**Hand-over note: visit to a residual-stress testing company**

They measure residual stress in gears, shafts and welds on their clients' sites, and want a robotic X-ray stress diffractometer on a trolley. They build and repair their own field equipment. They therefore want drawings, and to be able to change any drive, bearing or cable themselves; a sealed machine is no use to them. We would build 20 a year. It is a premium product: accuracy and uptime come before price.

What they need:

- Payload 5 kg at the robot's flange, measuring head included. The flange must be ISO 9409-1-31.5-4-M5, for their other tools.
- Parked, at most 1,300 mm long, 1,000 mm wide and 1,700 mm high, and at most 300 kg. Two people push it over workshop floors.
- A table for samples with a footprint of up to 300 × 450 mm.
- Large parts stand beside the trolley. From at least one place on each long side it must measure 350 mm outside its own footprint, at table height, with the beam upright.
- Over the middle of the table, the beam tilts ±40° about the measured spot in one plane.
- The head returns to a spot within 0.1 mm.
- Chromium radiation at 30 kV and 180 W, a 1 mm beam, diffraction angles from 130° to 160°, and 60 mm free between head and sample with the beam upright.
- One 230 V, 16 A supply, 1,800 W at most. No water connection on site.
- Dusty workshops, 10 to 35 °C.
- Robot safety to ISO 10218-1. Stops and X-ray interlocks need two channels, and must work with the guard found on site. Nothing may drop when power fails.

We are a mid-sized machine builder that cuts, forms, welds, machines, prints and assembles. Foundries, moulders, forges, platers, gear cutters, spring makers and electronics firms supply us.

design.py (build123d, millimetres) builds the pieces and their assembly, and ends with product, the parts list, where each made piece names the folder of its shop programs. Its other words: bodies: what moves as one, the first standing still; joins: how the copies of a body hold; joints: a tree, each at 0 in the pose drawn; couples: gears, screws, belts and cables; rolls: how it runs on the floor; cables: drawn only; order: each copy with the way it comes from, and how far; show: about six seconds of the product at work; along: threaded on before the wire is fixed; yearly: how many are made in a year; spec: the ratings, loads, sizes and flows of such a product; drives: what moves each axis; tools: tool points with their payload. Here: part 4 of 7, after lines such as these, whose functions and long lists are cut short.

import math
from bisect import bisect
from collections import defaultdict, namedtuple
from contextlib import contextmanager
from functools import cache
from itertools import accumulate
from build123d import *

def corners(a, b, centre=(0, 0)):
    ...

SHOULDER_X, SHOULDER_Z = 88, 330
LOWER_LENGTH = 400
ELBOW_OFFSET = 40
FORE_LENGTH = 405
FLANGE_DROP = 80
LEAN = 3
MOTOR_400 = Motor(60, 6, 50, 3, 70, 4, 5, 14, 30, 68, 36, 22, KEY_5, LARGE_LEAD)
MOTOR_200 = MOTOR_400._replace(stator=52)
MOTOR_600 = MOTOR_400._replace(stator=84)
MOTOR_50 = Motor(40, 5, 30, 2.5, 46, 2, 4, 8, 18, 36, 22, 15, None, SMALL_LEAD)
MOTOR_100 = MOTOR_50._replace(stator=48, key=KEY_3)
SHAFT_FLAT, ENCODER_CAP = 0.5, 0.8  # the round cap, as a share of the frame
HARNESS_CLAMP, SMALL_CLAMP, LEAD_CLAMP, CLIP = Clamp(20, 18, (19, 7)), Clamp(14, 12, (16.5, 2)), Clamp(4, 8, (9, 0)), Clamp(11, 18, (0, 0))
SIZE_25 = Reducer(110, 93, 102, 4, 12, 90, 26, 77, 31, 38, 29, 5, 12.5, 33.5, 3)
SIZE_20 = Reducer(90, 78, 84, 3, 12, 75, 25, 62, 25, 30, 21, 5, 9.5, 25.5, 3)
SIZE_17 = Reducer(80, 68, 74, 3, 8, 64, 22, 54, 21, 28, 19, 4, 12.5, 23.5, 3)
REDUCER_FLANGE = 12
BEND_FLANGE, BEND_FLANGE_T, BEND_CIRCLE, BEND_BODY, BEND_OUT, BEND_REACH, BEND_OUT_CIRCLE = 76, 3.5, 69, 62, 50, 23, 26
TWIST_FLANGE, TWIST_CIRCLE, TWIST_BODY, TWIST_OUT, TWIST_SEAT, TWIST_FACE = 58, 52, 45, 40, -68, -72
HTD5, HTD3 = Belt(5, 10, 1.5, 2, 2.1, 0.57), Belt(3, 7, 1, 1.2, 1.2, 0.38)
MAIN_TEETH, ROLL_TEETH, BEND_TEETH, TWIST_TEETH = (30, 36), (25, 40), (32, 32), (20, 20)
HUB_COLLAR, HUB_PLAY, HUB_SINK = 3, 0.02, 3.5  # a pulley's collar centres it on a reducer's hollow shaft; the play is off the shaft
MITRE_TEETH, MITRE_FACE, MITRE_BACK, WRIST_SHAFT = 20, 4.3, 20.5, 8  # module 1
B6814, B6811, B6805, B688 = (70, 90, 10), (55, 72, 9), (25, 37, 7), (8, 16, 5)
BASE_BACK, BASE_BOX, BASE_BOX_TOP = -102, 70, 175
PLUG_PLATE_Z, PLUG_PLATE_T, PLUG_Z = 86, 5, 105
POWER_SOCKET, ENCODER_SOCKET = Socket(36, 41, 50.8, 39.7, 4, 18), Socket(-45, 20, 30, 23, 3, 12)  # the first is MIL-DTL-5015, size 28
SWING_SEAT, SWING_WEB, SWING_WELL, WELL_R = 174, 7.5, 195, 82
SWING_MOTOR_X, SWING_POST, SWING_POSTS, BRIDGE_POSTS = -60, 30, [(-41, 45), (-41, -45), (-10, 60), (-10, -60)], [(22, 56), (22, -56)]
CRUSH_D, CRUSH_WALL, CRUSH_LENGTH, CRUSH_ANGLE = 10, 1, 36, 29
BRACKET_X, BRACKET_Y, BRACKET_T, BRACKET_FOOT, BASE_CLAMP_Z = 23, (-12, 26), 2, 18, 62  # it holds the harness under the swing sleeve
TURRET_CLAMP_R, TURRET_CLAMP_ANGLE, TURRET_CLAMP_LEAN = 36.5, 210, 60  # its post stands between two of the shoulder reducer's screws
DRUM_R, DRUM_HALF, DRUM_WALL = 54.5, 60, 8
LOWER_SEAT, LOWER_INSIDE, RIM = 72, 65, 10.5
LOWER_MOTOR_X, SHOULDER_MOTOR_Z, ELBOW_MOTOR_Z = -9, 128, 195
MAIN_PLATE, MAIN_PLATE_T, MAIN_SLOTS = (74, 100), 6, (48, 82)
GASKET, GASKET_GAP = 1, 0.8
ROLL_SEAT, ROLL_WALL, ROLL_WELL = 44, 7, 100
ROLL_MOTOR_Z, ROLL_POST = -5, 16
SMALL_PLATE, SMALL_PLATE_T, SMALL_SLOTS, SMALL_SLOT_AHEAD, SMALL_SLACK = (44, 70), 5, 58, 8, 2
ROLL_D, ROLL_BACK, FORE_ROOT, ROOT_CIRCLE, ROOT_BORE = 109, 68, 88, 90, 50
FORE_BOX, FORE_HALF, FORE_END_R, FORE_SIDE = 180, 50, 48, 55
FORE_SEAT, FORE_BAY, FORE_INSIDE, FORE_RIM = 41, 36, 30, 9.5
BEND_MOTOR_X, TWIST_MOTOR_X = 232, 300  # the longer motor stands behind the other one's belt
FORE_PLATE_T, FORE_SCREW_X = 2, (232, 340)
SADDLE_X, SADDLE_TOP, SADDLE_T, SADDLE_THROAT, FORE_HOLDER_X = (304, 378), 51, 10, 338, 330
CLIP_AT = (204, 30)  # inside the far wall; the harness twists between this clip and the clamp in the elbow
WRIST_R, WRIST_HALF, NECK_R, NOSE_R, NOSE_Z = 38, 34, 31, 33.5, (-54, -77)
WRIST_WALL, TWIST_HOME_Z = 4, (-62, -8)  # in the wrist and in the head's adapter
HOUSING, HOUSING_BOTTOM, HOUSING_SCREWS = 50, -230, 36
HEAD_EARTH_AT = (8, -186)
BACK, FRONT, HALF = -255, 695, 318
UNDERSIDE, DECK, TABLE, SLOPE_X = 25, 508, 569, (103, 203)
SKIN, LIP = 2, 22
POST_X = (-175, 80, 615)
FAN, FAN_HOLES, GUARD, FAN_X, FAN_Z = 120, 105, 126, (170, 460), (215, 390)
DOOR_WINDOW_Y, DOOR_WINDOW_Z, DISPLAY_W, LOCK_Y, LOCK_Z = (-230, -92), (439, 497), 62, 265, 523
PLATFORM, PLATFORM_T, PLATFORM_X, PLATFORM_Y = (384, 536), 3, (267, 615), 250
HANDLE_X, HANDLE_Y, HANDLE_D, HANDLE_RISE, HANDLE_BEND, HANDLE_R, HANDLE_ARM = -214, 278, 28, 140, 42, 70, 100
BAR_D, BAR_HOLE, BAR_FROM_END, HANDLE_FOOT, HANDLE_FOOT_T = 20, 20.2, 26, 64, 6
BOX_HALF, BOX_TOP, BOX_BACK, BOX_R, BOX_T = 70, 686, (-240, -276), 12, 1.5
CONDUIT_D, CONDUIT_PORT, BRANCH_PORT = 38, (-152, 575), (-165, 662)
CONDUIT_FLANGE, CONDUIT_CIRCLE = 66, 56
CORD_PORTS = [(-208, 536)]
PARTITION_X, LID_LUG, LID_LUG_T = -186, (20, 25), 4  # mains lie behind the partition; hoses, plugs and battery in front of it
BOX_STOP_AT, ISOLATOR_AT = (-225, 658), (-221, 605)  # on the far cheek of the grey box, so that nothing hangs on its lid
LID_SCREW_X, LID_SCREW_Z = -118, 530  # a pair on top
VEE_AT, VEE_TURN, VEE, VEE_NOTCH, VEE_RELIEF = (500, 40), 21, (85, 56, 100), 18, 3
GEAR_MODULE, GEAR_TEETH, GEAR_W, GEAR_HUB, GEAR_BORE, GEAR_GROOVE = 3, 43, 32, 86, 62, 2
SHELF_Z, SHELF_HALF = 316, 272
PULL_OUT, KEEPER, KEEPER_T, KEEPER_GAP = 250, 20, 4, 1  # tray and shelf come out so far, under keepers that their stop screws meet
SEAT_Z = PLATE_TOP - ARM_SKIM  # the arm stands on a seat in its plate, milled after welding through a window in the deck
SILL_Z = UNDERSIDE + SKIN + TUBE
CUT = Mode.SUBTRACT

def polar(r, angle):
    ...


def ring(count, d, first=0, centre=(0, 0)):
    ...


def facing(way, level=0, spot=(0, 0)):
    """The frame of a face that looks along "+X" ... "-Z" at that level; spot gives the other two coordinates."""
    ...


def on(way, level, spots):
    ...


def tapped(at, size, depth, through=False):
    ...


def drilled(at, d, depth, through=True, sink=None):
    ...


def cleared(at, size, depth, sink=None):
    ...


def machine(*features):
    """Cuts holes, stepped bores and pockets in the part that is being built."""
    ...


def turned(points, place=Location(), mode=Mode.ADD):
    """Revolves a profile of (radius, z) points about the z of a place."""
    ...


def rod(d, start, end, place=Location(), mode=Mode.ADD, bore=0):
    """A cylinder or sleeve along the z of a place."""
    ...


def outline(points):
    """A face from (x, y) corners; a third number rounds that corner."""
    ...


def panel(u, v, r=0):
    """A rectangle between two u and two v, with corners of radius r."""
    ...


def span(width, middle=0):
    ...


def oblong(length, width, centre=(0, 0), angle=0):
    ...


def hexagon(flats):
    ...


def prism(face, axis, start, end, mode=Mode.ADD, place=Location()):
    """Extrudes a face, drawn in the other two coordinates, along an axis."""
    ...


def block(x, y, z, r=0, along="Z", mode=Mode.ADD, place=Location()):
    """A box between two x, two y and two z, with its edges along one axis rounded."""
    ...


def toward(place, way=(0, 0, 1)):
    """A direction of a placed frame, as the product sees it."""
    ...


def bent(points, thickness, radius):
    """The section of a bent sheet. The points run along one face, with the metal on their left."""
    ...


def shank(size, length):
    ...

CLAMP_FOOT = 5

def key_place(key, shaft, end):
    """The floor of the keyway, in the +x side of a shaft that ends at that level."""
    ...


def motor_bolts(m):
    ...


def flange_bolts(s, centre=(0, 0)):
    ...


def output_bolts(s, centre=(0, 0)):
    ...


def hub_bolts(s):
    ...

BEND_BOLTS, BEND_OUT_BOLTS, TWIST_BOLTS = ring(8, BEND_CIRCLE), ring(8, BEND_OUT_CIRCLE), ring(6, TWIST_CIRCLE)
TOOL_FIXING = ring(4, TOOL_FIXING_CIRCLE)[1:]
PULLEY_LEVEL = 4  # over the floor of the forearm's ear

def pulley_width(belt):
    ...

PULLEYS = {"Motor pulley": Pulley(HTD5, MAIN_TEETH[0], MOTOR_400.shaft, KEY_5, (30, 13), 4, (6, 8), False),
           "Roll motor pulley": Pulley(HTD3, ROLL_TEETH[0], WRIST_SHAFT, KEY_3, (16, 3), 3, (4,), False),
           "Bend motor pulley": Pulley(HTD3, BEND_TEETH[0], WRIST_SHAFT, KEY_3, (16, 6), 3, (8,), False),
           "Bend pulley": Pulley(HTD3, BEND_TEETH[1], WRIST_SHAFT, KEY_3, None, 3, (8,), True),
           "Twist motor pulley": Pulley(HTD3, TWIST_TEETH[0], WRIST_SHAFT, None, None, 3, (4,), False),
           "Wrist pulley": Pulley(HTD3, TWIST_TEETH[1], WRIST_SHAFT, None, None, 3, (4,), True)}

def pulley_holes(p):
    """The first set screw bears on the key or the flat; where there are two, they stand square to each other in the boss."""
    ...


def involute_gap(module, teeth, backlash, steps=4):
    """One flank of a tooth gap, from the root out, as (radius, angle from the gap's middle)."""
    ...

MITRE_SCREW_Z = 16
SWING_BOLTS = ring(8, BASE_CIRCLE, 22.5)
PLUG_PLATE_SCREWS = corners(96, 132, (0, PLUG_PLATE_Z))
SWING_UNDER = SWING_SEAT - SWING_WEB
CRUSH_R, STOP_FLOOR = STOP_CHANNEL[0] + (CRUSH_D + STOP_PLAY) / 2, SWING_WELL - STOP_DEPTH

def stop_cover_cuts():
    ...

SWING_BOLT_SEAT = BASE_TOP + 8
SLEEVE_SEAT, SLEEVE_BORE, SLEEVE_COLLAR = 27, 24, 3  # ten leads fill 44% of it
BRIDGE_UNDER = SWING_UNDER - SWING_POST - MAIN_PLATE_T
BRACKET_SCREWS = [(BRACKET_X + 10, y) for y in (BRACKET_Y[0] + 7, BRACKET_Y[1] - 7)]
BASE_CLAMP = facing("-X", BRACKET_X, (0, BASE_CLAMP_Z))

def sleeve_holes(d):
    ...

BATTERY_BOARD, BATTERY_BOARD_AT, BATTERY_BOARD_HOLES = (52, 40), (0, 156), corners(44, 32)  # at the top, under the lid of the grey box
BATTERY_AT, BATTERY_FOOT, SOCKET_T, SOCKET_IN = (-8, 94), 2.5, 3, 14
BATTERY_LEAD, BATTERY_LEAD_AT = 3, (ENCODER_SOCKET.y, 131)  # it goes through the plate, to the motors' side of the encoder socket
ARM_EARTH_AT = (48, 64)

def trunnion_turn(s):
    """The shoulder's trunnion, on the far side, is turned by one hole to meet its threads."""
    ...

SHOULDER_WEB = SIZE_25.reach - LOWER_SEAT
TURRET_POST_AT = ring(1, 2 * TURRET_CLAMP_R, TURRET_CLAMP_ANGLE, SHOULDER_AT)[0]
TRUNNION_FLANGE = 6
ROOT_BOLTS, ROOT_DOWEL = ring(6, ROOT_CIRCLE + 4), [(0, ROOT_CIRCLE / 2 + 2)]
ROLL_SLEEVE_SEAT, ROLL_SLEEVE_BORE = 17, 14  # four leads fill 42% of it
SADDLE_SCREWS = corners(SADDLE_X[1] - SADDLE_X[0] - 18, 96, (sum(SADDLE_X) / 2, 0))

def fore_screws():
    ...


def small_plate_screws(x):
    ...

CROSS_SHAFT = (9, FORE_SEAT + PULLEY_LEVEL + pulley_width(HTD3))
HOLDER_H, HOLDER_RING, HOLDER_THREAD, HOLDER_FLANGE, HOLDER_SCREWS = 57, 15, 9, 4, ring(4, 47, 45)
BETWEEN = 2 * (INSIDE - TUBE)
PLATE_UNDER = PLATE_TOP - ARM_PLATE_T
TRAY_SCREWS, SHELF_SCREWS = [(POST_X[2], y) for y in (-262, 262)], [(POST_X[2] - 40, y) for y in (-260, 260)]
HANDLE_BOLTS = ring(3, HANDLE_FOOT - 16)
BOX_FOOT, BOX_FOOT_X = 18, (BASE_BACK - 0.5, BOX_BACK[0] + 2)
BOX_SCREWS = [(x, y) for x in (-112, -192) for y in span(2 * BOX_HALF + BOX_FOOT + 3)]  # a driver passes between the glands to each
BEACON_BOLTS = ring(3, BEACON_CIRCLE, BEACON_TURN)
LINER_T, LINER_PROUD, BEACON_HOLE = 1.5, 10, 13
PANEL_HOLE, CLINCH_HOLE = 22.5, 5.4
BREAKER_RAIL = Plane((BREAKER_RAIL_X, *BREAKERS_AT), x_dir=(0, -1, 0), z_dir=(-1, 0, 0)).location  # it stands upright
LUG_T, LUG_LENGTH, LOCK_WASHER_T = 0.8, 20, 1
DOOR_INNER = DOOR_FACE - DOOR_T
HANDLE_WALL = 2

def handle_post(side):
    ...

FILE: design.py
def make_near_handle_post():
    return handle_post("+Y")


def make_far_handle_post():
    return handle_post("-Y")


BAR_LENGTH = 2 * HANDLE_Y + 10


def make_handle_bar():
    with BuildPart() as part:
        rod(BAR_D, *span(BAR_LENGTH), bore=BAR_D - 2 * HANDLE_WALL)
    return part.part


def make_handle_foot():
    with BuildPart() as part:
        rod(HANDLE_FOOT, 0, HANDLE_FOOT_T, bore=HANDLE_D + 0.4)
        machine(cleared(on("+Z", HANDLE_FOOT_T, HANDLE_BOLTS), 6, HANDLE_FOOT_T))
    return part.part


def make_tube_plug():
    ribs = HANDLE_D / 2 - HANDLE_WALL + 0.048
    with BuildPart() as part:
        turned([(0, 3), (HANDLE_D / 2 - 2, 3), (HANDLE_D / 2, 1), (HANDLE_D / 2, 0), (ribs, 0), (ribs, -9), (ribs - 1, -10), (0, -10)])
    return part.part


# ---- the grey box over the arm's plugs: two cheeks welded to a partition, the sealed plug plate in front, and the wrap as a lid, under which the battery is changed
BOX_PROFILE = [(BASE_BACK - 0.5, BOX_TOP), (BOX_BACK[1], BOX_TOP), (BOX_BACK[0], DECK)]
BOX_LEAN = (BOX_BACK[1] - BOX_BACK[0]) / (BOX_TOP - DECK)
BOX_INSIDE, BRANCH_D = BOX_HALF - BOX_T, 21
CONDUIT_BOLTS, CONDUIT_FLANGE_T = ring(4, CONDUIT_CIRCLE, 45), 4


def on_box_back(z):
    return Pos(BOX_BACK[0] + BOX_LEAN * (z - DECK), 0, z) * Rot(0, math.degrees(math.atan(BOX_LEAN)), 0) * facing("-X")


LID_SCREWS = [[face * Pos(u, 0) for u in span(2 * BOX_INSIDE - LID_LUG[1])] for face in (Pos(LID_SCREW_X, 0, BOX_TOP) * Rot(0, 0, 90), on_box_back(LID_SCREW_Z))]


def make_box_wrap():
    with BuildPart() as part:
        prism(bent(BOX_PROFILE, BOX_T, BOX_R - BOX_T), "Y", *span(2 * BOX_HALF))
        machine(*(cleared(pair, 4, BOX_T) for pair in LID_SCREWS))
    return part.part


def box_cheek(side):
    """side: -1 for the near one. The lid lies on its edge, and its foot is folded outward."""
    inner, outer, knee, top = side * BOX_INSIDE, side * BOX_HALF, DECK + 3 * BOX_T, BOX_TOP - BOX_T
    foot = [(inner, knee), (inner, DECK), (outer + side * BOX_FOOT, DECK)]
    back = lambda z: (BOX_BACK[0] + BOX_LEAN * (z - DECK) + BOX_T * math.hypot(1, BOX_LEAN), z)
    with BuildPart() as part:
        prism(outline([(BOX_FOOT_X[0], top), (*back(top), BOX_R - BOX_T), back(knee), (BOX_FOOT_X[0], knee)]), "Y", inner, outer)
        prism(bent(foot[::side], BOX_T, BOX_T), "X", *BOX_FOOT_X)
        machine(cleared(on("+Z", DECK + BOX_T, [spot for spot in BOX_SCREWS if spot[1] * side > 0]), 4, BOX_T))
    return part.part


CONDUIT_GLAND = facing("-Y", -BOX_HALF, CONDUIT_PORT)


def make_near_box_cheek():
    with BuildPart() as part:
        add(box_cheek(-1))
        machine(drilled([CONDUIT_GLAND], CONDUIT_D + 1, BOX_T), drilled([CONDUIT_GLAND * Pos(spot) for spot in CONDUIT_BOLTS], CLINCH_HOLE, BOX_T),
                drilled([facing("-Y", -BOX_HALF, BRANCH_PORT)], 32.5, BOX_T), drilled(on("-Y", -BOX_HALF, CORD_PORTS), 16.5, BOX_T))
    return part.part


def make_far_box_cheek():
    with BuildPart() as part:
        add(box_cheek(1))
        machine(drilled(on("+Y", BOX_HALF, [ISOLATOR_AT, BOX_STOP_AT]), PANEL_HOLE, BOX_T))
    return part.part


def make_box_partition():
    with BuildPart() as part:
        block((PARTITION_X - BOX_T, PARTITION_X), span(2 * BOX_INSIDE), (DECK, BOX_TOP - BOX_T))
    return part.part


def lid_lug_cuts():
    return [tapped([Pos(0, 0, LID_LUG_T)], 4, LID_LUG_T, True)]


def make_lid_lug():  # one end is welded to a cheek
    with BuildPart() as part:
        block(span(LID_LUG[1]), span(LID_LUG[0]), (0, LID_LUG_T))
        machine(*lid_lug_cuts())
    return part.part


def make_conduit_gland():
    r = CONDUIT_D / 2 + 5
    with BuildPart() as part:
        turned([(0, 0), (CONDUIT_FLANGE / 2, 0), (CONDUIT_FLANGE / 2, CONDUIT_FLANGE_T), (r, CONDUIT_FLANGE_T), (r, 19), (r - 2, 22), (0, 22)])
        Hole(CONDUIT_D / 2 + 0.25)
        machine(cleared(on("+Z", CONDUIT_FLANGE_T, CONDUIT_BOLTS), 4, CONDUIT_FLANGE_T))
    return part.part


def make_gland(thread, bore, length, flats):
    """Without flats, it is a low round bush."""
    with BuildPart() as part:
        turned([(0, -8), (thread / 2, -8), (thread / 2, 0), (thread / 2 + 1, 0), (thread / 2 + 1, length - 2), (thread / 2 - 2, length), (0, length)])
        if flats:
            extrude(hexagon(flats), 7)
        Hole(bore / 2)
    return part.part


# ---- fans and beacon
FAN_T, GUARD_T = 38, 10
GUARD_BASE, GUARD_BASE_T, GUARD_BARB, BARB_H, BARB_W = 122, 3, 0.5, 1.2, 20
FAN_THREADS, FAN_FLANGE = tapped(on("+Z", 0, corners(FAN_HOLES, FAN_HOLES)), 4, 10), 4
FAN_THROUGH = cleared(FAN_THREADS.at, 4, FAN_T, (8, FAN_T - FAN_FLANGE))  # the radiator's is screwed by its far flange


def make_fan(holes):
    with BuildPart() as part:
        block(span(FAN), span(FAN), (-FAN_T, 0), 6)
        rod(FAN - 4, -FAN_T, 0, mode=CUT)
        rod(46, -FAN_T, -4)
        for k in range(4):
            block((20, FAN / 2), span(5), (-FAN_T, -FAN_T + 3), place=Rot(0, 0, 45 + 90 * k))
        for k in range(7):
            block((20, 54), span(30), span(1.5), place=Pos(0, 0, -18) * Rot(0, 0, 360 * k / 7) * Rot(48, 0, 0))
        machine(holes)
    return part.part


def make_guard_base():  # the screws hold it and the fan; its rings keep fingers out while the cover is off
    with BuildPart() as part:
        block(span(GUARD_BASE), span(GUARD_BASE), (BARB_H, GUARD_BASE_T), 8)
        block(*[span(GUARD_BASE - 2 * GUARD_BARB - 0.4)] * 2, (0, BARB_H), 8)
        with BuildSketch():
            for r in range(54, 13, -10):
                Circle(r)
                Circle(r - 7, mode=CUT)
            Rectangle(FAN, 3, mode=CUT)
            Rectangle(3, FAN, mode=CUT)
        extrude(amount=GUARD_BASE_T, mode=CUT)
        machine(cleared(on("+Z", GUARD_BASE_T, corners(FAN_HOLES, FAN_HOLES)), 4, GUARD_BASE_T))
    return part.part


def make_fan_guard():
    """A cover with a grille of nested diamonds over the filter mat; four barbs snap behind its base, and it pulls off by hand."""
    a, cut = GUARD / 2 - 7, 20
    window = outline([(a, a - cut), (a - cut, a), (cut - a, a), (-a, a - cut), (-a, cut - a), (cut - a, -a), (a - cut, -a), (a, cut - a)])
    diamond = lambda r: outline(ring(4, 2 * r))
    with BuildPart() as part:
        block(span(GUARD), span(GUARD), (0, GUARD_T), 10)
        chamfer(part.faces().sort_by(Axis.Z)[-1].edges(), 1.5)
        prism(window, "Z", 0, GUARD_T, CUT)
        with BuildSketch(Plane.XY.offset(GUARD_T - 3)):
            for r in (78, 60, 42):
                add(diamond(r + 2))
                add(diamond(r - 2), mode=CUT)
            add(diamond(24))
            Rectangle(2 * a, 3)
            Rectangle(3, 2 * a)
            Rectangle(2 * a + 2, 2 * a + 2, mode=Mode.INTERSECT)
        extrude(amount=2.5)
        wall = GUARD_BASE / 2 + 0.1
        block(span(2 * wall), span(2 * wall), (0, GUARD_BASE_T), 8, mode=CUT)
        barb = outline([(wall, 0), (wall, BARB_H), (GUARD_BASE / 2 - GUARD_BARB, BARB_H), (GUARD_BASE / 2 - GUARD_BARB, BARB_H - 0.2)])
        for k in range(4):
            prism(barb, "Y", *span(BARB_W), place=Rot(0, 0, 90 * k))
        machine(drilled(on("+Z", GUARD_T, corners(FAN_HOLES, FAN_HOLES)), 8, GUARD_T))
    return part.part


def make_filter_mat():
    a, cut = GUARD / 2 - 7.1, 20
    with BuildPart() as part:
        extrude(outline([(a, a - cut), (a - cut, a), (cut - a, a), (-a, a - cut), (-a, cut - a), (cut - a, -a), (a - cut, -a), (a, cut - a)]), GUARD_T - 3 - GUARD_BASE_T)
    return part.part


BEACON_STEM, BEACON_THREAD, BEACON_SEAT = 36, 20, 7


def make_beacon_foot():  # its spigot lines the lead's hole in deck and arm plate
    spigot, end = BEACON_HOLE / 2 - 0.5, PLATE_UNDER - DECK - 2
    with BuildPart() as part:
        turned([(BEACON_THREAD / 2, 4), (4, 4), (4, end), (spigot, end), (spigot, 0), (35, 0), (35, 8), (32, 11), (18, 13), (16, 18), (16, BEACON_STEM), (BEACON_THREAD / 2, BEACON_STEM)])
        machine(cleared(on("+Z", 13, BEACON_BOLTS), 4, 13, (8, 13 - BEACON_SEAT)))
    return part.part


def make_beacon_base():
    r = BEACON_THREAD / 2
    with BuildPart() as part:
        turned([(4, BEACON_STEM - 12), (r, BEACON_STEM - 12), (r, BEACON_STEM), (16, BEACON_STEM), (30, 40), (33, 43), (33, 71), (4, 71)])
    return part.part


def make_beacon_lens():
    with BuildPart() as part:
        with BuildSketch():
            Circle(34)
            with PolarLocations(34.5, 24):
                Circle(1.2, mode=CUT)
            Circle(31, mode=CUT)
        extrude(amount=54)
        rod(64, 0, 2)
        rod(16, 2, 40)
    return part.part


def make_beacon_cap():
    with BuildPart() as part:
        rod(70, 0, 20)
        fillet(part.edges().sort_by(Axis.Z)[-1], 4)
    return part.part


MAINS_PLUG_R = 24


def make_mains_plug():
    """IEC 60309, 16 A, 2P + E; it lies on the flat of its grip, with the cord at -z."""
    with BuildPart() as part:
        turned([(0, -62), (10, -62), (14, -58), (15, -42), (20, -38), (MAINS_PLUG_R + 2, 20), (MAINS_PLUG_R + 2, 26), (21.75, 26), (21.75, 62), (19, 62), (19, 27), (0, 27)])
        block(span(20), (-MAINS_PLUG_R - 3, 0), (-20, 24), 2)
        for (x, y), d in zip(ring(3, 17.5, 270), (7, 5, 5)):
            rod(d, 27, 60, Pos(x, y))
    return part.part


# ---- the sample and its block
def make_vee_block():
    (w, thick, h), n = VEE, VEE_NOTCH
    right = [(n * 0.8, 0), (w / 2, 0), (w / 2, h / 2 - 24), (w / 2 - 24, h / 2), (w / 2, h / 2 + 24), (w / 2, h), (n, h)]
    with BuildPart() as part:
        prism(outline([(0, n * 0.8), *right, (0, h - n), *((-x, z) for x, z in right[::-1])]), "Y", *span(thick))
        for x, z in ((0, n * 0.8), (0, h - n), (w / 2 - 24, h / 2), (24 - w / 2, h / 2)):  # a relief at the root of each notch
            block(span(VEE_RELIEF, x), span(thick), span(VEE_RELIEF, z), mode=CUT)
    return part.part


GEAR_R = GEAR_MODULE * (GEAR_TEETH + 2) / 2
GEAR_BACKLASH = 0.1


def gear_blank_profile():
    half, hub = GEAR_W / 2, GEAR_HUB / 2
    outside = [(hub - 0.5, half + 3), (hub, half + 2.5), (hub, half), (GEAR_R - 1, half), (GEAR_R, half - 1), (GEAR_R, 1 - half), (GEAR_R - 1, -half), (hub, -half),
               (hub, -half - 2.5), (hub - 0.5, -half - 3)]
    return outside, [(GEAR_BORE / 2 + 1, half + 3), (GEAR_BORE / 2, half + 2), (GEAR_BORE / 2, -half - 2), (GEAR_BORE / 2 + 1, -half - 3)]


def make_sample_gear():
    outside, bore = gear_blank_profile()
    flank = involute_gap(GEAR_MODULE, GEAR_TEETH, GEAR_BACKLASH)
    gap = outline([polar(r, math.degrees(a)) for r, a in flank] + [polar(r, -math.degrees(a)) for r, a in flank[::-1]])
    with BuildPart() as part:
        turned(outside + bore[::-1])
        for side in (1, -1):
            rod(GEAR_HUB + 2 * GEAR_GROOVE, side * (GEAR_W / 2 - GEAR_GROOVE), side * GEAR_W / 2, mode=CUT, bore=GEAR_HUB)
        with BuildSketch():
            with PolarLocations(0, GEAR_TEETH, 180 / GEAR_TEETH):
                add(gap)
        extrude(amount=GEAR_W, both=True, mode=CUT)
    return part.part


# ---- inside the cabinet
TRAY_T, TRAY_X, SHELF_X = 4, (-110, 688), (-100, 668)
TRAY_TOP, SHELF_TOP = SILL_Z + TRAY_T, SHELF_Z + TRAY_T
GRIP_W, GRIP_H, GRIP_SLOT = 140, 78, (100, 26)
DRIP_X, DRIP_HALF, DRIP_H, DRIP_T = (372, 684), 242, 35, 2  # it holds 3.5 l round the cooler, and the tank has 3
DRIP_LEDGE, COOLER_T = 16, 5
DRIP_TOP = TRAY_TOP + DRIP_T
COOLER_TOP = DRIP_TOP + COOLER_T
Case = namedtuple("Case", "x y z ports")  # a bought unit with two feet; a port is (way, spot, diameter, length)
CONTROLLER = Case((-70, 350), (-235, 235), (TRAY_TOP, TRAY_TOP + 200),
                  [("-X", (POWER_SOCKET.y, 190), 44, 14), ("-X", (ENCODER_SOCKET.y, 190), 30, 14), ("-X", (-150, 220), 22, 14), ("-X", (150, 220), 14, 10), ("-X", (-200, 220), 14, 10), ("-X", (200, 220), 20, 10),
                   ("-X", (95, 220), 22, 14), ("-X", (175, 180), 14, 10)])  # motors, encoders, drive supply, computer, safety relay, pendant, control supply, brake release
GENERATOR = Case((300, 650), (-220, 220), (SHELF_TOP, SHELF_TOP + 110), [("-X", (0, 400), 28, 24), ("-X", (-60, 360), 20, 12), ("-X", (-150, 400), 14, 10)])
CONTROL_UNIT = Case((470, 650), (-208, -80), (GENERATOR.z[1], 505), [("-X", (-150, 470), 14, 10), ("-X", (-110, 470), 14, 10)])
COMPUTER = Case((80, 270), (50, 230), (SHELF_TOP, SHELF_TOP + 70), [("-X", (y, 370), 10, 8) for y in range(70, 220, 25)])
TANK = Case((520, 660), (60, 210), (COOLER_TOP, COOLER_TOP + 160), [("-X", (100, 110), 8, 14), ("-Y", (600, 200), 8, 14), ("+Z", (590, 135), 44, 14), ("+Z", (540, 80), 10, 8)])
PUMP = Case((390, 460), (70, 130), (COOLER_TOP, COOLER_TOP + 75), [("+X", (100, 110), 8, 14), ("+Z", (425, 100), 8, 14), ("+Y", (425, 140), 8, 6)])
RADIATOR = Case((395, 525), (-226, -171), (COOLER_TOP, 302), [("+Y", (420, 288), 8, 14), ("+Y", (500, 288), 8, 14)])
RADIATOR_FACE, SHROUD_T = facing("-Y", RADIATOR.y[0], (FAN_X[1], FAN_Z[0])), 8  # its own fan blows through the whole core, in line with a fan of the wall
THERMOSTAT, THERMOSTAT_H = facing("-X", RADIATOR.x[0], (-198, 288)), 12  # on the header, where the hot water comes in
FLOW_SWITCH = Case((400, 440), (-70, -20), (COOLER_TOP, COOLER_TOP + 50), [("-Y", (420, 108), 8, 14), ("+Y", (420, 108), 8, 14), ("+Z", (420, -45), 8, 6)])
RAIL_X, RAIL_HALF, RAIL_SCREWS = -20, 240, (-232, 232)
MODULE_SIZES = {"Breaker": (36, 70), "Terminals": (40, 50), "Power supply": (60, 100), "Contactor": (45, 80), "Safety relay": (68, 100)}  # width, height
MODULES = {"second X-ray contactor": ("Contactor", 217), "first X-ray contactor": ("Contactor", 172), "terminals": ("Terminals", 129), "supply": ("Power supply", 78),  # the swing motor drops into the gap after these
           "first drive contactor": ("Contactor", -70), "second drive contactor": ("Contactor", -117), "safety relay": ("Safety relay", -176)}
BREAKERS = dict(zip(("computer breaker", "breaker"), (BREAKER_RAIL * Pos(0, v) for v in span(MODULE_SIZES["Breaker"][0]))))
BOARD_PLUGS = {**{name: (x, 31) for name, x in (("supply", -48), ("enable", -30), ("flow switch", -13.75), ("head", 4), ("control unit", 28), ("beacon", 48))}, "thermostat": (-13.75, 20),
               **{name: (14 * k - 42, -31) for k, name in enumerate(("fan 1", "fan 2", "fan 3", "fan 4", "radiator fan", "level switch", "pump"))}}
BOARD, BOARD_AT, BOARD_HOLES, BOARD_POST = (130, 80), (140, -150), corners(120, 70), 5


FOOT_HOLE = 4.8  # for M4, ISO 273 coarse, as the feet lie far apart


def feet(case):
    return [(x, y) for x in (case.x[0] + 10, case.x[1] - 10) for y in (case.y[0] - 6, case.y[1] + 6)]


def port(case, k):
    """The mouth of a port, with z pointing out of it."""
    way, spot, _, length = case.ports[k]
    return facing(way, case["XYZ".index(way[1])][way[0] == "+"], spot) * Pos(0, 0, length)


def housed(case, holes=()):
    with BuildPart() as part:
        block(case.x, case.y, case.z, 3)
        block(case.x, (case.y[0] - 12, case.y[1] + 12), (case.z[0], case.z[0] + 2), 3)
        for k, (_, _, d, length) in enumerate(case.ports):
            rod(d, -length, 0, port(case, k))
        machine(drilled(on("+Z", case.z[0] + 2, feet(case)), FOOT_HOLE, 2), *holes)
    return part.part


GENERATOR_HOLES = tapped(on("+Z", GENERATOR.z[1], feet(CONTROL_UNIT)), 4, 9)


def make_control_unit():
    (left, right), (low, high) = DOOR_WINDOW_Y, DOOR_WINDOW_Z
    with BuildPart() as part:
        add(housed(CONTROL_UNIT))
        block((CONTROL_UNIT.x[1], FRONT + 8), DOOR_WINDOW_Y, DOOR_WINDOW_Z)
        block((FRONT + 8, DOOR_INNER - 2), (right - DISPLAY_W + 2, right - 2), (low + 2, high - 14))
    return part.part


def make_display():
    left, (low, high) = DOOR_WINDOW_Y[0], DOOR_WINDOW_Z
    with BuildPart() as part:
        block((FRONT + 8, DOOR_INNER - 0.5), (left + 1, left + DISPLAY_W - 1), (low + 1, high - 1), 2, "X")
    return part.part


def make_tank():
    with BuildPart() as part:
        add(housed(TANK))
        block(*((low + 3, high - 3) for low, high in TANK[:3]), mode=CUT)
    return part.part


RADIATOR_THREADS = tapped([RADIATOR_FACE * Pos(spot) for spot in corners(FAN_HOLES, FAN_HOLES)], 4, 10), tapped([THERMOSTAT], 4, 8)


def make_radiator():
    with BuildPart() as part:
        add(housed(RADIATOR, RADIATOR_THREADS))
        for dz in range(-56, 57, 8):
            block(span(FAN - (6 if abs(dz) < 48 else 26), FAN_X[1]), RADIATOR.y, span(6, FAN_Z[0] + dz), mode=CUT)
    return part.part


def make_radiator_shroud():
    with BuildPart() as part:
        block(span(FAN + 4), span(FAN + 4), (0, SHROUD_T), 6)
        loft([Pos(0, 0, 0) * panel(span(FAN - 2), span(FAN - 2), 40), Pos(0, 0, SHROUD_T) * panel(span(FAN - 4), span(FAN - 4), 56)], ruled=True, mode=CUT)
        machine(cleared(on("+Z", SHROUD_T, corners(FAN_HOLES, FAN_HOLES)), 4, SHROUD_T))
    return part.part


def make_thermostat():
    with BuildPart() as part:
        extrude(hexagon(17), 4)
        rod(15, 0, THERMOSTAT_H)
        turned([(0, 0), (2, 0), *shank(4, 6)])
    return part.part


def make_din_rail(half, screws):
    """EN 60715, 35 x 7.5."""
    right = [(13.5, 0), (13.5, 6.5), (17.5, 6.5), (17.5, 7.5), (12.5, 7.5), (12.5, 1)]
    with BuildPart() as part:
        prism(outline(right + [(-x, z) for x, z in right[::-1]]), "Y", -half, half)
        machine(cleared(on("+Z", 1, [(0, y) for y in screws]), 4, 1))
    return part.part


MODULE_SHOULDER, MODULE_END, MODULE_NOSE = 45, 44, 24


def make_module(width, height):
    """A unit that clips to the rail, with two rows of terminals on each shoulder; a breaker takes its leads at its ends."""
    right = [(0, 7.5), (17.5, 7.5), (17.5, 6.5), (15.5, 6.5), (15.5, 3), (MODULE_END, 3), (MODULE_END, MODULE_SHOULDER), (MODULE_NOSE, MODULE_SHOULDER), (MODULE_NOSE, height)]
    with BuildPart() as part:
        prism(outline(right[1:] + [(-x, z) for x, z in right[:0:-1]]), "Y", *span(width))
    return part.part


def make_panel_switch(knob, back):
    """For a 22.5 hole: a knob of the given diameter or, if back is given, the contact block that clamps it to the panel from behind."""
    with BuildPart() as part:
        if back:
            block(span(back[0]), span(back[0]), (-SKIN - back[1], -SKIN), 3)
            rod(22, -SKIN - 13, -SKIN, mode=CUT)
        else:
            turned([(0, -SKIN - 12), (11, -SKIN - 12), (11, 0), (15, 0), (15, 10), (knob / 2, 14), (knob / 2, 22), (knob / 2 - 5, 26), (0, 27)])
    return part.part


PANEL_SOCKET_DEPTH = 16


def make_panel_socket():
    """For a 22.5 hole; a nut holds it from behind."""
    with BuildPart() as part:
        turned([(0, -PANEL_SOCKET_DEPTH), (11, -PANEL_SOCKET_DEPTH), (11, 0), (14, 0), (14, 3), (10, 3), (10, 14), (7, 14), (7, 4), (0, 4)])
    return part.part


POWER_SHELL_OUT, POWER_SHELL_DROP, ENCODER_SHELL_OUT, ENCODER_SHELL_DROP = 32, 40, 23, 18


def socket_flange(s):
    with BuildPart() as part:
        block(span(s.flange), span(s.flange), (0, SOCKET_T), 3)
        rod(s.shell, -SOCKET_IN, 6)
        machine(cleared(on("+Z", SOCKET_T, corners(s.holes, s.holes)), s.screw, SOCKET_T))
    return part.part


def make_socket():
    """The encoders': a keyed round socket with its angled plug in it, on a square flange."""
    with BuildPart() as part:
        add(socket_flange(ENCODER_SOCKET))
        turned([(0, 6), (12, 6), (12, 12), (10, 13), (10, ENCODER_SHELL_OUT + 6), (7, ENCODER_SHELL_OUT + 9), (0, ENCODER_SHELL_OUT + 9)])
        rod(ENCODER_SOCKET.cable + 4, 0, ENCODER_SHELL_DROP, facing("+Y", 0, (0, ENCODER_SHELL_OUT)))
    return part.part


def make_power_socket():
    """The motors' and brakes': twice as wide, so that the plugs can't be swapped; its plug's shell turns the cable down."""
    with BuildPart() as part:
        add(socket_flange(POWER_SOCKET))
        turned([(0, 6), (23, 6), (23, 17), (18, 19), (18, POWER_SHELL_OUT + 11), (14, POWER_SHELL_OUT + 15), (0, POWER_SHELL_OUT + 15)])
        rod(POWER_SOCKET.cable + 6, 0, POWER_SHELL_DROP, facing("+Y", 0, (0, POWER_SHELL_OUT)))
    return part.part


def make_battery():
    with BuildPart() as part:
        block(span(18), span(74), (0, BATTERY_FOOT), 3)
        rod(16, -27, 27, facing("+Y", 0, (0, 9.5)))
        machine(cleared(on("+Z", BATTERY_FOOT, ring(2, 66, 90)), 3, BATTERY_FOOT))
    return part.part


def bare_board(size, holes):
    with BuildPart() as part:
        with BuildSketch():
            Rectangle(*size)
            with Locations(*holes):
                Circle(1.6, mode=CUT)
        extrude(amount=BOARD_T)
    return part.part


BOARD_T = 1.6


def make_interlock_board():
    return bare_board(BOARD, BOARD_HOLES)


def make_battery_board():
    return bare_board(BATTERY_BOARD, BATTERY_BOARD_HOLES)


COOLER = (TANK, PUMP, RADIATOR, FLOW_SWITCH)
COOLER_FEET = [spot for case in COOLER for spot in feet(case)]
BOARD_SCREWS = [(BOARD_AT[0] + u, BOARD_AT[1] + v) for u, v in BOARD_HOLES]


DRIP_SCREWS = [(x, y) for x in (DRIP_X[0] + 30, POST_X[2] - 40) for y in span(2 * DRIP_HALF + DRIP_LEDGE + 1)]
STOP_BUSH, WASHER_T = (8, 4.3, 5), 0.8
PULL_STOPS = [(PLATFORM_X[0] - KEEPER / 2 - STOP_BUSH[0] / 2 - PULL_OUT, y) for y in span(BETWEEN - KEEPER - 4)]


def tray_cuts():
    return [tapped(on("+Z", TRAY_TOP, feet(CONTROLLER) + DRIP_SCREWS + PULL_STOPS), 4, TRAY_T, True)]


def make_tray():
    """Its grip is folded up in front."""
    x, top = TRAY_X[1] + 3 * TRAY_T, SILL_Z + GRIP_H
    with BuildPart() as part:
        block(TRAY_X, span(2 * SHELF_HALF), (SILL_Z, TRAY_TOP), 6)
        prism(bent([(TRAY_X[1], SILL_Z), (x, SILL_Z), (x, top)], TRAY_T, TRAY_T), "Y", *span(GRIP_W))
        prism(oblong(*GRIP_SLOT, (0, top - GRIP_SLOT[1])), "X", x - TRAY_T, x, CUT)
        machine(*tray_cuts(), cleared(on("+Z", TRAY_TOP, TRAY_SCREWS), 5, TRAY_T))
    return part.part


def make_drip_tray():
    """A trough, into which two ends are welded, watertight; its screws lie outside them."""
    (back, front), top = DRIP_X, TRAY_TOP + DRIP_H
    with BuildPart() as part:
        prism(bent([(back, top), (back, TRAY_TOP), (front, TRAY_TOP), (front, top)], DRIP_T, DRIP_T), "Y", *span(2 * (DRIP_HALF + DRIP_LEDGE)))
        machine(cleared(on("+Z", DRIP_TOP, DRIP_SCREWS), 4, DRIP_T))
    return part.part


def make_drip_tray_end():
    back, front, top = DRIP_X[0] + DRIP_T, DRIP_X[1] - DRIP_T, TRAY_TOP + DRIP_H
    with BuildPart() as part:
        prism(outline([(back, top), (back, DRIP_TOP, DRIP_T), (front, DRIP_TOP, DRIP_T), (front, top)]), "Y", 0, DRIP_T)
    return part.part


def cooler_plate_cuts():
    return [tapped(on("+Z", COOLER_TOP, COOLER_FEET), 4, COOLER_T, True)]


def make_cooler_plate():
    """It is welded into the drip tray, and takes the cooler's screws."""
    back, front, near, far = PUMP.x[0] - 5, TANK.x[1], RADIATOR.y[0] - 14, TANK.y[1] + 16
    waist = [(RADIATOR.x[1], RADIATOR.y[1] + 16, 6), (PUMP.x[1], RADIATOR.y[1] + 16, 6), (PUMP.x[1], TANK.y[0] - 16, 6), (front, TANK.y[0] - 16, 6)]
    with BuildPart() as part:
        prism(outline([(back, near, 6), (RADIATOR.x[1], near, 6), *waist, (front, far, 6), (back, far, 6)]), "Z", DRIP_TOP, COOLER_TOP)
        machine(*cooler_plate_cuts())
    return part.part


def shelf_cuts():
    return [tapped(on("+Z", SHELF_TOP, feet(GENERATOR) + feet(COMPUTER) + [(RAIL_X, y) for y in RAIL_SCREWS] + PULL_STOPS), 4, TRAY_T, True),
            tapped(on("+Z", SHELF_TOP, BOARD_SCREWS), 3, TRAY_T, True)]


def make_shelf():
    with BuildPart() as part:
        block(SHELF_X, span(2 * SHELF_HALF), (SHELF_Z, SHELF_TOP), 6)
        machine(*shelf_cuts(), cleared(on("+Z", SHELF_TOP, SHELF_SCREWS), 5, TRAY_T))
    return part.part


# ================================================================ where every copy goes, in the order of assembly
PLACES, BODIES, JOINS, STANDARD = defaultdict(list), {"frame": []}, [], {}
STEPS, JOINTS, COUPLES, DRIVES = [[]], [], [], []
UP, DOWN, AHEAD, BEHIND, NEAR, FAR = (0, 0, 1), (0, 0, -1), (1, 0, 0), (-1, 0, 0), (0, -1, 0), (0, 1, 0)
HERE = Location()

BASE = Pos(0, 0, SEAT_Z)
LOWER = BASE * Pos(SHOULDER_X, 0, SHOULDER_Z) * Rot(0, -LEAN, 0)
ELBOW = LOWER * Pos(0, 0, LOWER_LENGTH) * Rot(0, LEAN, 0)
FORE = ELBOW * Pos(0, 0, ELBOW_OFFSET)
WRIST = FORE * Pos(FORE_LENGTH, 0, 0)
HEAD = WRIST * Pos(0, 0, -FLANGE_DROP)


def xyz(point):
    return [round(v, 4) + 0.0 for v in point]


def copy(piece, body, place=HERE):
    PLACES[piece].append(place)
    name = f"{piece}-{len(PLACES[piece])}"
    BODIES.setdefault(body, []).append(name)
    return name


def put(names, way, travel=60, **words):
    STEPS[-1].append({"put": list(names), "from": xyz(way), "travel": travel, **words})


def put_along(names, *moves):
    STEPS[-1].append({"put": names, "path": [xyz(move) for move in moves]})


def first(piece, body, place=HERE):
    STEPS[-1].append({"put": [name := copy(piece, body, place)]})
    return name


def fit(piece, body, place, way=None, travel=60):
    """One copy, which comes along its own z unless a way is given."""
    put([name := copy(piece, body, place)], way or toward(place), travel)
    return name


def fit_all(piece, body, places, way=None, travel=60):
    put(names := [copy(piece, body, place) for place in places], way or toward(places[0]), travel)
    return names


def join(how, names, *others):
    JOINS.extend([name, other, how] for name in ([names] if isinstance(names, str) else names) for other in others)


@contextmanager
def group(name):
    STEPS.append([])
    yield
    steps = STEPS.pop()
    STEPS[-1].append({"group": name, "steps": steps})


NORMS = {"Cap screw": "ISO4762", "Button screw": "ISO7380", "Countersunk screw": "ISO10642", "Set screw": "ISO4026"}


def screws(size, length, body, places, frame=HERE, kind="Cap screw", travel=0, then=None):
    STANDARD[piece := f"{kind} M{size}x{length:g}"] = {"bought": f"{NORMS[kind]} M{size}x{length:g}"}
    names, way = [copy(piece, body, frame * place) for place in places], toward(frame * places[0])
    put_along(names, way * (travel or length + 2), then) if then else put(names, way, travel or length + 2)


def hinge(name, on_body, moves, place, axis=None, **words):
    JOINTS.append({"name": name, "type": "hinge", "on": on_body, "moves": moves, "at": xyz(place.position), "axis": xyz(axis or toward(place)), **words})


# ---- drives
Axis6 = namedtuple("Axis6", "motor belt teeth ratio rated peak speed")  # torques at the joint
MOTORS = {"Large motor": MOTOR_400, "Shoulder motor": MOTOR_600, "Elbow motor": MOTOR_200, "Wrist motor": MOTOR_100, "Small motor": MOTOR_50}
REDUCERS = {"Size 25": SIZE_25, "Size 20": SIZE_20, "Size 17": SIZE_17}
# Each rating is the lesser of what the motor gives through belt and reducer, and what the reducer bears on average and at its repeated peak:
# shoulder 1.91 N m x 121 x 0.72 = 166, reducer 140 and 204; roll (0.32 x 1.6 - 0.2 of drag) x 50 x 0.9 = 14, reducer 26 and 34; bend 0.32 x 80 x 0.6 = 15, reducer 19 and 29.
AXES = {"swing": Axis6("Large motor", HTD5, MAIN_TEETH, -100, 110, 204, 270), "shoulder": Axis6("Shoulder motor", HTD5, MAIN_TEETH, -101, 140, 204, 280),
        "elbow": Axis6("Elbow motor", HTD5, MAIN_TEETH, 101, 56, 107, 300), "forearm roll": Axis6("Wrist motor", HTD3, ROLL_TEETH, -50, 14, 34, 450),
        "bend": Axis6("Wrist motor", HTD3, BEND_TEETH, -80, 15, 29, 450), "twist": Axis6("Small motor", HTD3, TWIST_TEETH, -50, 5.4, 17, 720)}
BELT_SPANS, MOTOR_AT = {}, {}

def motor(joint, body, place, axis):
    """The servo motor of a joint, screwed to its plate from behind."""
    spec = AXES[joint]
    m, MOTOR_AT[joint] = MOTORS[spec.motor], place
    stator, rotor = copy(f"{spec.motor} stator", body, place), copy(f"{spec.motor} rotor", f"{joint} rotor", place)
    put([stator, rotor, copy(f"{spec.motor} brake", body, place * Pos(0, 0, -m.stator)), copy(f"{spec.motor} encoder", body, place * Pos(0, 0, -m.stator - m.brake))], -toward(place))
    screws(m.screw, m.flange + (SMALL_PLATE_T if m.square == MOTOR_50.square else MAIN_PLATE_T), body, on("-Z", -m.flange, motor_bolts(m)), place)
    hinge(f"{joint} rotor", body, f"{joint} rotor", place, axis)
    DRIVES.append({"joint": joint, "by": [stator, rotor], "rated": spec.rated, "peak": spec.peak, "speed": spec.speed, "brake": True, **({"with": "bend"} if joint == "twist" else {})})


def pulley(piece, body, shaft, level, end):
    """On a shaft that ends at that level, with its key and its set screws."""
    p, place = PULLEYS[piece], shaft * Pos(0, 0, level)
    if p.key:
        fit(f"Key {p.key.width}x{p.key.length}", body, shaft * key_place(p.key, p.bore, end), travel=10)
    name, holes = fit(piece, body, place, travel=30), pulley_holes(p)
    for hole, length, proud in zip(holes.at, p.lengths, (p.key.width - p.key.sunk if p.key else -SHAFT_FLAT, 0)):
        screws(p.screw, length, body, [hole * Pos(0, 0, proud + length + 1 - holes.depth)], place, "Set screw", 20)
    return name


def motor_pulley(joint, level):
    piece = {MAIN_TEETH: "Motor pulley", ROLL_TEETH: "Roll motor pulley", BEND_TEETH: "Bend motor pulley", TWIST_TEETH: "Twist motor pulley"}[AXES[joint].teeth]
    return pulley(piece, f"{joint} rotor", MOTOR_AT[joint], level, MOTORS[AXES[joint].motor].reach)


CLAMP_PIECES = {HARNESS_CLAMP: "Harness clamp", SMALL_CLAMP: "Small harness clamp", LEAD_CLAMP: "Lead clamp"}


def clamp(c, body, place, *path):
    put_along([copy(CLAMP_PIECES[c], body, place)], *(path or [toward(place) * 40]))
    screws(4, 10, body, on("+Z", CLAMP_FOOT, [c.screw]), place)


TURRET_POST = BASE * facing("+Y", SHOULDER_WEB + DRUM_WALL, TURRET_POST_AT)
TURRET_CLAMP = TURRET_POST * Pos(0, 0, WASHER_T + ROLL_POST) * Rot(0, 0, 270 - TURRET_CLAMP_LEAN) * Pos(-Vector(HARNESS_CLAMP.screw))


def turret_clamp():
    fit("Washer M4", "turret", TURRET_POST, travel=140)
    fit(f"Stand-off M4x{ROLL_POST}", "turret", TURRET_POST * Pos(0, 0, WASHER_T), travel=140)
    clamp(HARNESS_CLAMP, "turret", TURRET_CLAMP, (0, 15, 0), (5, 0, 5), (0, 120, 0))


def hub_pulley(piece, joint, s, place):
    belt, body = AXES[joint].belt, f"{joint} input"
    name = fit(piece, body, place, travel=30)
    screws(s.hub_screw, pulley_width(belt) + 3, body, on("+Z", pulley_width(belt) - HUB_SINK, hub_bolts(s)), place)
    return name


def belt(piece, joint, body, driving, driven, input_joint=None):
    """It goes over the flanged pulley first, and the motor's plain one slips into it; a spring balance then pulls the motor along its slots.
    The harness runs through the swing and roll belts; to change one, its contacts are drawn from the sockets of the base or the plugs in the forearm."""
    wheel = PLACES[driven.rsplit("-", 1)[0]][int(driven.rsplit("-", 1)[1]) - 1]
    x, y, _ = (wheel.inverse() * MOTOR_AT[joint]).position
    BELT_SPANS[piece] = (AXES[joint].belt, AXES[joint].teeth, math.hypot(x, y))
    name = copy(piece, body, wheel * Rot(0, 0, math.degrees(math.atan2(y, x))))
    STEPS[-1].append({"put": [name], "in_place": "threaded"})  # one step, once the motor stands
    COUPLES.append({"follows": f"{joint} rotor", "drive": input_joint or f"{joint} input", "between": [driving, driven], "belt": name})


def reducer(joint, pieces, bodies, places, carrier, axis, way):
    """A strain wave unit: the part with the flexspline, the one with the circular spline, and the wave generator."""
    names = [copy(piece, body, place) for piece, body, place in zip(pieces, (*bodies, f"{joint} input"), places)]
    put(names, way, 90)
    hinge(f"{joint} input", carrier, f"{joint} input", places[2], axis)
    COUPLES.append({"follows": f"{joint} input", "drive": joint, "ratio": AXES[joint].ratio, "between": [names[2], names[bodies[0] == carrier]], "unit": True})


def hollow_reducer(joint, size, bodies, flange, spline, carrier, axis, way):
    s = REDUCERS[size]
    reducer(joint, [f"{size} {part}" for part in ("flexspline", "circular spline", "wave generator")], bodies, (flange, spline, flange), carrier, axis, way)
    return s


def bearing(size, outer_body, inner_body, place, way=None):
    put(rings := [copy(f"Bearing {size} outer ring", outer_body, place), copy(f"Bearing {size} inner ring", inner_body, place)], way or toward(place))
    return rings


def side_drive(joint, size, housing, housing_frame, way, centre, motor_z, bearing_size, trunnion):
    """A joint of the lower arm: reducer, belt and motor on one side, ball bearing and trunnion on the other."""
    sign, other = (-1, "+Y") if way == "-Y" else (1, "-Y")
    flange, spline = LOWER * facing(way, sign * LOWER_SEAT, centre), housing_frame * facing(way, sign * LOWER_SEAT)
    axis = FAR if joint == "shoulder" else NEAR
    s = hollow_reducer(joint, size, ("lower arm", housing), flange, spline, "lower arm", axis, toward(flange))
    screws(s.screw, 20, "lower arm", on("+Z", REDUCER_FLANGE, flange_bolts(s)), flange)
    screws(s.screw, 16, housing, on("-Z", -s.reach - DRUM_WALL, output_bolts(s)), spline)
    if housing == "turret":
        turret_clamp()
    width = {6814: B6814, 6811: B6811}[bearing_size][2]
    ear = LOWER * facing(other, -sign * LOWER_SEAT, centre) * Rot(0, 0, trunnion_turn(s))
    with group(f"{joint} trunnion"):  # the bearing is pressed on by its inner ring, and then slides into the drum
        journal = first(trunnion, "lower arm", ear)
        join("press", bearing(bearing_size, housing, "lower arm", housing_frame * facing(other, -sign * (DRUM_HALF - width)), -toward(ear))[1], journal)
    put([f"@{joint} trunnion"], toward(ear))
    screws(s.screw, 12, "lower arm", on("+Z", TRUNNION_FLANGE, flange_bolts(s)[::2]), ear)
    driven = hub_pulley(f"{size} pulley", joint, s, flange * Pos(0, 0, REDUCER_FLANGE + s.front))
    seat = LOWER * facing(way, sign * LOWER_SEAT, (LOWER_MOTOR_X, motor_z))
    with group(f"{joint} drive"):
        first("Main motor plate", "lower arm", seat)
        motor(joint, "lower arm", seat * Rot(0, 0, 180), axis)
        driving = motor_pulley(joint, REDUCER_FLANGE + s.front)
    put([f"@{joint} drive"], toward(seat), 170)
    screws(5, 12, "lower arm", on("+Z", MAIN_PLATE_T, corners(*MAIN_SLOTS)), seat)
    belt(f"{joint.title()} belt", joint, "lower arm", driving, driven)


def wrist_drive(joint, way, x, driven, axis, input_joint=None):
    seat = FORE * facing(way, FORE_BAY if way == "+Y" else -FORE_BAY, (x, 0))
    with group(f"{joint} drive"):
        first("Small motor plate", "forearm", seat)
        motor(joint, "forearm", seat * Rot(0, 0, 180 * (joint == "twist")), axis)  # the two motors' plugs face each other
        driving = motor_pulley(joint, FORE_SEAT + PULLEY_LEVEL - FORE_BAY)
    put([f"@{joint} drive"], toward(seat), 110)
    screws(4, 10, "forearm", on("+Z", SMALL_PLATE_T, small_plate_screws(0)), seat)
    belt(f"{joint.title()} belt", joint, "forearm", driving, driven, input_joint)


def conduit_holder(name, body, place):
    heads = [copy("Holder screw", name, place * spot) for spot in on("+Z", HOLDER_FLANGE, HOLDER_SCREWS)]
    put([copy("Holder stud", body, place), copy("Holder ring", name, place), copy("Holder", name, place), *heads], UP, 20)
    hinge(name, body, name, place, slack=True)


def sleeve(piece, d, body, place):
    fit(piece, body, place, -toward(place), 100)
    screws(3, 8, body, sleeve_holes(d).at, place)


def lug_at(way, level, spot, points=DOWN):
    """The frame of an eye that lies on a face, with its barrel pointing that way."""
    place = facing(way, level, spot)
    return Plane(place.position, points, toward(place)).location


ARM_EARTH = BASE * lug_at("-X", BASE_BACK - PLUG_PLATE_T, ARM_EARTH_AT, NEAR)
HEAD_EARTH = HEAD * lug_at("+Y", HOUSING / 2, HEAD_EARTH_AT, AHEAD)


def earth_screw(body, place):
    fit("Lock washer", body, place, travel=20)
    fit("Earth lug", body, place * Pos(0, 0, LOCK_WASHER_T), travel=20)
    screws(5, 8, body, [Pos(0, 0, LOCK_WASHER_T + LUG_T)], place)


def lay_out_base():
    first("Base", "frame", BASE)
    fit("Swing plate", "frame", BASE)
    screws(5, 16, "frame", on("+Z", SWING_BOLT_SEAT, SWING_BOLTS), BASE)
    fit("Stop slider", "frame", BASE, travel=30)
    fit_all("Crush tube", "frame", [BASE * Rot(0, 0, 180 + angle) * facing("+Y", 0, (CRUSH_R, STOP_FLOOR + CRUSH_D / 2)) for angle in span(2 * CRUSH_ANGLE)], UP, 30)
    fit("Stop cover", "frame", BASE, travel=30)
    screws(4, 10, "frame", stop_cover_cuts()[0].at, BASE, "Countersunk screw")
    flange = BASE * Pos(0, 0, SWING_SEAT + SIZE_25.reach)
    with group("turret"):
        first("Turret", "turret", BASE)
        s = hollow_reducer("swing", "Size 25", ("turret", "frame"), flange, flange, "frame", UP, DOWN)
        screws(s.screw, 20, "turret", on("-Z", 0, flange_bolts(s)), flange)
    put(["@turret"], UP)
    screws(s.screw, 16, "frame", on("-Z", SWING_UNDER, output_bolts(s)), BASE)
    driven = hub_pulley("Size 25 pulley", "swing", s, flange * facing("-Z", -s.reach - s.back))
    level = SWING_UNDER - SWING_POST
    seat = BASE * Pos(SWING_MOTOR_X, 0, level - MAIN_PLATE_T)
    fit_all(f"Stand-off M5x{SWING_POST}", "frame", [BASE * place for place in on("-Z", SWING_UNDER, SWING_POSTS + BRIDGE_POSTS)], travel=190)
    with group("swing sleeve"):
        first("Sleeve bridge", "frame", place := BASE * Pos(0, 0, BRIDGE_UNDER))
        sleeve("Swing sleeve", SLEEVE_SEAT, "frame", place)
        with group("harness bracket"):
            bracket = first("Harness bracket", "frame", BASE)
            join("press", fit("Clinch nut", "frame", BASE * BASE_CLAMP * facing("-Z", -BRACKET_T, HARNESS_CLAMP.screw), travel=10), bracket)
            clamp(HARNESS_CLAMP, "frame", BASE * BASE_CLAMP)
        put(["@harness bracket"], DOWN, 20)
        screws(4, 8, "frame", on("-Z", -BRACKET_T, BRACKET_SCREWS), place)
    put(["@swing sleeve"], DOWN, 230)
    screws(5, 12, "frame", on("-Z", level - MAIN_PLATE_T, BRIDGE_POSTS), BASE, "Countersunk screw")
    with group("swing drive"):
        first("Swing motor plate", "frame", seat)
        motor("swing", "frame", seat, UP)
        driving = motor_pulley("swing", SWING_SEAT - s.back - pulley_width(HTD5) - level + MAIN_PLATE_T)
    put(["@swing drive"], DOWN, 230)
    screws(5, 12, "frame", on("-Z", level - MAIN_PLATE_T, SWING_POSTS), BASE)
    belt("Swing belt", "swing", "frame", driving, driven)
    outer = BASE_BACK - PLUG_PLATE_T
    plate = fit("Plug plate", "frame", BASE, BEHIND)
    join("glue", fit("Box seal", "frame", BASE, BEHIND, 20), plate)
    join("press", fit("Small grommet", "frame", BASE * facing("-X", outer, BATTERY_LEAD_AT), travel=20), plate)
    screws(4, 10, "frame", on("-X", outer, PLUG_PLATE_SCREWS), BASE)
    earth_screw("frame", ARM_EARTH)
    board("Battery board", BATTERY_BOARD_HOLES, BASE * facing("-X", outer, BATTERY_BOARD_AT))
    for piece, s in (("Power socket", POWER_SOCKET), ("Socket", ENCODER_SOCKET)):
        fit(piece, "frame", place := BASE * facing("-X", outer, (s.y, PLUG_Z)))
        screws(s.screw, 8, "frame", on("+Z", SOCKET_T, corners(s.holes, s.holes)), place)
    fit("Battery", "frame", place := BASE * facing("-X", outer, BATTERY_AT))
    screws(3, 6, "frame", on("+Z", BATTERY_FOOT, ring(2, 66, 90)), place)


def board(piece, holes, place):
    fit_all("Spacer 6x5", "frame", [place * Pos(spot) for spot in holes], travel=20)
    fit(piece, "frame", place * Pos(0, 0, BOARD_POST), travel=30)
    screws(3, 10, "frame", on("+Z", BOARD_POST + BOARD_T, holes), place)


FORE_CLIP = FORE * facing("-Y", FORE_INSIDE, CLIP_AT) * Rot(0, 0, -90)


def lay_out_forearm():
    first("Forearm", "forearm", FORE)
    along, flange = FORE * facing("+X"), FORE * facing("+X", ROLL_SEAT + SIZE_17.reach)
    with group("roll flange"):
        first("Roll flange", "forearm", along)
        sleeve("Roll sleeve", ROLL_SLEEVE_SEAT, "forearm", FORE * facing("-X", FORE_ROOT + 3))
        fit("Dowel 4x12", "forearm", along * Pos(*ROOT_DOWEL[0], FORE_ROOT - 6), travel=20)
        s = hollow_reducer("forearm roll", "Size 17", ("forearm", "elbow"), flange, flange, "elbow", AHEAD, BEHIND)
        screws(s.screw, 20, "forearm", on("-Z", 0, flange_bolts(s)), flange)
    put(["@roll flange"], BEHIND)
    screws(5, 20, "forearm", on("-Z", ROLL_BACK + 8, ROOT_BOLTS), along)

    fit("Wrist", "wrist", WRIST, AHEAD, 100)
    ear = WRIST * facing("-Y", -FORE_SEAT)
    reducer("bend", ("Bend reducer case", "Bend reducer output", "Bend reducer input"), ("forearm", "wrist"), [ear] * 3, "forearm", FAR, NEAR)
    screws(3, 8, "forearm", on("+Z", BEND_FLANGE_T, BEND_BOLTS), ear)
    screws(3, 10, "wrist", on("-Z", -BEND_REACH - WRIST_WALL, BEND_OUT_BOLTS), ear)
    with group("twist reducer"):
        reducer("twist", ("Twist reducer case", "Twist reducer output", "Twist reducer input"), ("wrist", "flange"), [WRIST] * 3, "wrist", UP, DOWN)
        last_gear = mitre_gear("twist input", WRIST * Rot(180, 0, 0), UP)
    put(["@twist reducer"], DOWN, 80)
    screws(3, 10, "wrist", on("-Z", TWIST_SEAT - 3.5, TWIST_BOLTS), WRIST)
    fit("Tool flange", "flange", HEAD, DOWN, 30)
    screws(4, 10, "flange", on("-Z", 4.5, TOOL_FIXING), HEAD)
    put_along([copy("Harness clip", "forearm", FORE_CLIP)], (0, -2, 0), (14, 0, -CLIP_AT[1]), (0, 80, 0))
    screws(4, 12, "forearm", on("+Y", FORE_BAY, [CLIP_AT]), FORE)
    wrist_drive("bend", "-Y", BEND_MOTOR_X, pulley("Bend pulley", "bend input", ear, PULLEY_LEVEL, PULLEY_LEVEL + pulley_width(HTD3)), FAR)

    ear, shaft = WRIST * facing("+Y", FORE_SEAT), WRIST * facing("+Y") * Rot(0, 0, 180 / MITRE_TEETH)
    with group("wrist trunnion"):
        trunnion = first("Wrist trunnion", "forearm", ear)
        join("press", bearing(6805, "wrist", "forearm", WRIST * facing("+Y", WRIST_HALF - B6805[2]), NEAR)[1], trunnion)
    with group("cross shaft"):  # each bearing is pressed on by its inner ring, and its outer ring slides into its seat
        spindle = first("Cross shaft", "cross shaft", shaft)
        join("press", bearing(688, "forearm", "cross shaft", ear * Pos(0, 0, MITRE_BACK - FORE_SEAT), NEAR)[1], spindle)
        first_gear = mitre_gear("cross shaft", shaft, NEAR)
        put(["@wrist trunnion"], FAR)
        join("press", bearing(688, "forearm", "cross shaft", ear * Pos(0, 0, BEND_FLANGE_T - B688[2]), FAR)[1], spindle)
        fit("Shim", "cross shaft", ear * Pos(0, 0, BEND_FLANGE_T), travel=20)
        driven = pulley("Wrist pulley", "cross shaft", shaft, FORE_SEAT + PULLEY_LEVEL, CROSS_SHAFT[1])
    put(["@cross shaft"], FAR)
    screws(3, 8, "forearm", on("+Z", BEND_FLANGE_T, BEND_BOLTS), ear)
    hinge("cross shaft", "wrist", "cross shaft", ear)  # its bearings sit in the forearm, on the bend axis; it is hinged on the wrist, from which its turn counts
    COUPLES.append({"follows": "cross shaft", "drive": "twist input", "ratio": 1, "between": [first_gear, last_gear]})
    wrist_drive("twist", "+Y", TWIST_MOTOR_X, driven, FAR, "cross shaft")
    for way, sign in (("-Y", -1), ("+Y", 1)):
        fit("Forearm gasket", "forearm", side := FORE * facing(way, sign * FORE_SIDE), travel=20)
        fit("Forearm plate", "forearm", side * Pos(0, 0, GASKET_GAP), travel=20)
        screws(3, 8, "forearm", on("+Z", GASKET_GAP + FORE_PLATE_T, fore_screws()), side, "Button screw")
    fit("Holder saddle", "forearm", saddle := FORE * Pos(0, 0, SADDLE_TOP), travel=20)
    screws(4, 12, "forearm", on("+Z", SADDLE_T - 4, SADDLE_SCREWS), saddle)
    conduit_holder("forearm holder", "forearm", saddle * Pos(FORE_HOLDER_X, 0, SADDLE_T))


def mitre_gear(body, place, way):
    name = fit("Mitre gear", body, place, way, 30)
    screws(3, 4, body, [facing("+X", WRIST_SHAFT / 2 - SHAFT_FLAT + 4, (0, MITRE_SCREW_Z))], place, "Set screw")
    return name
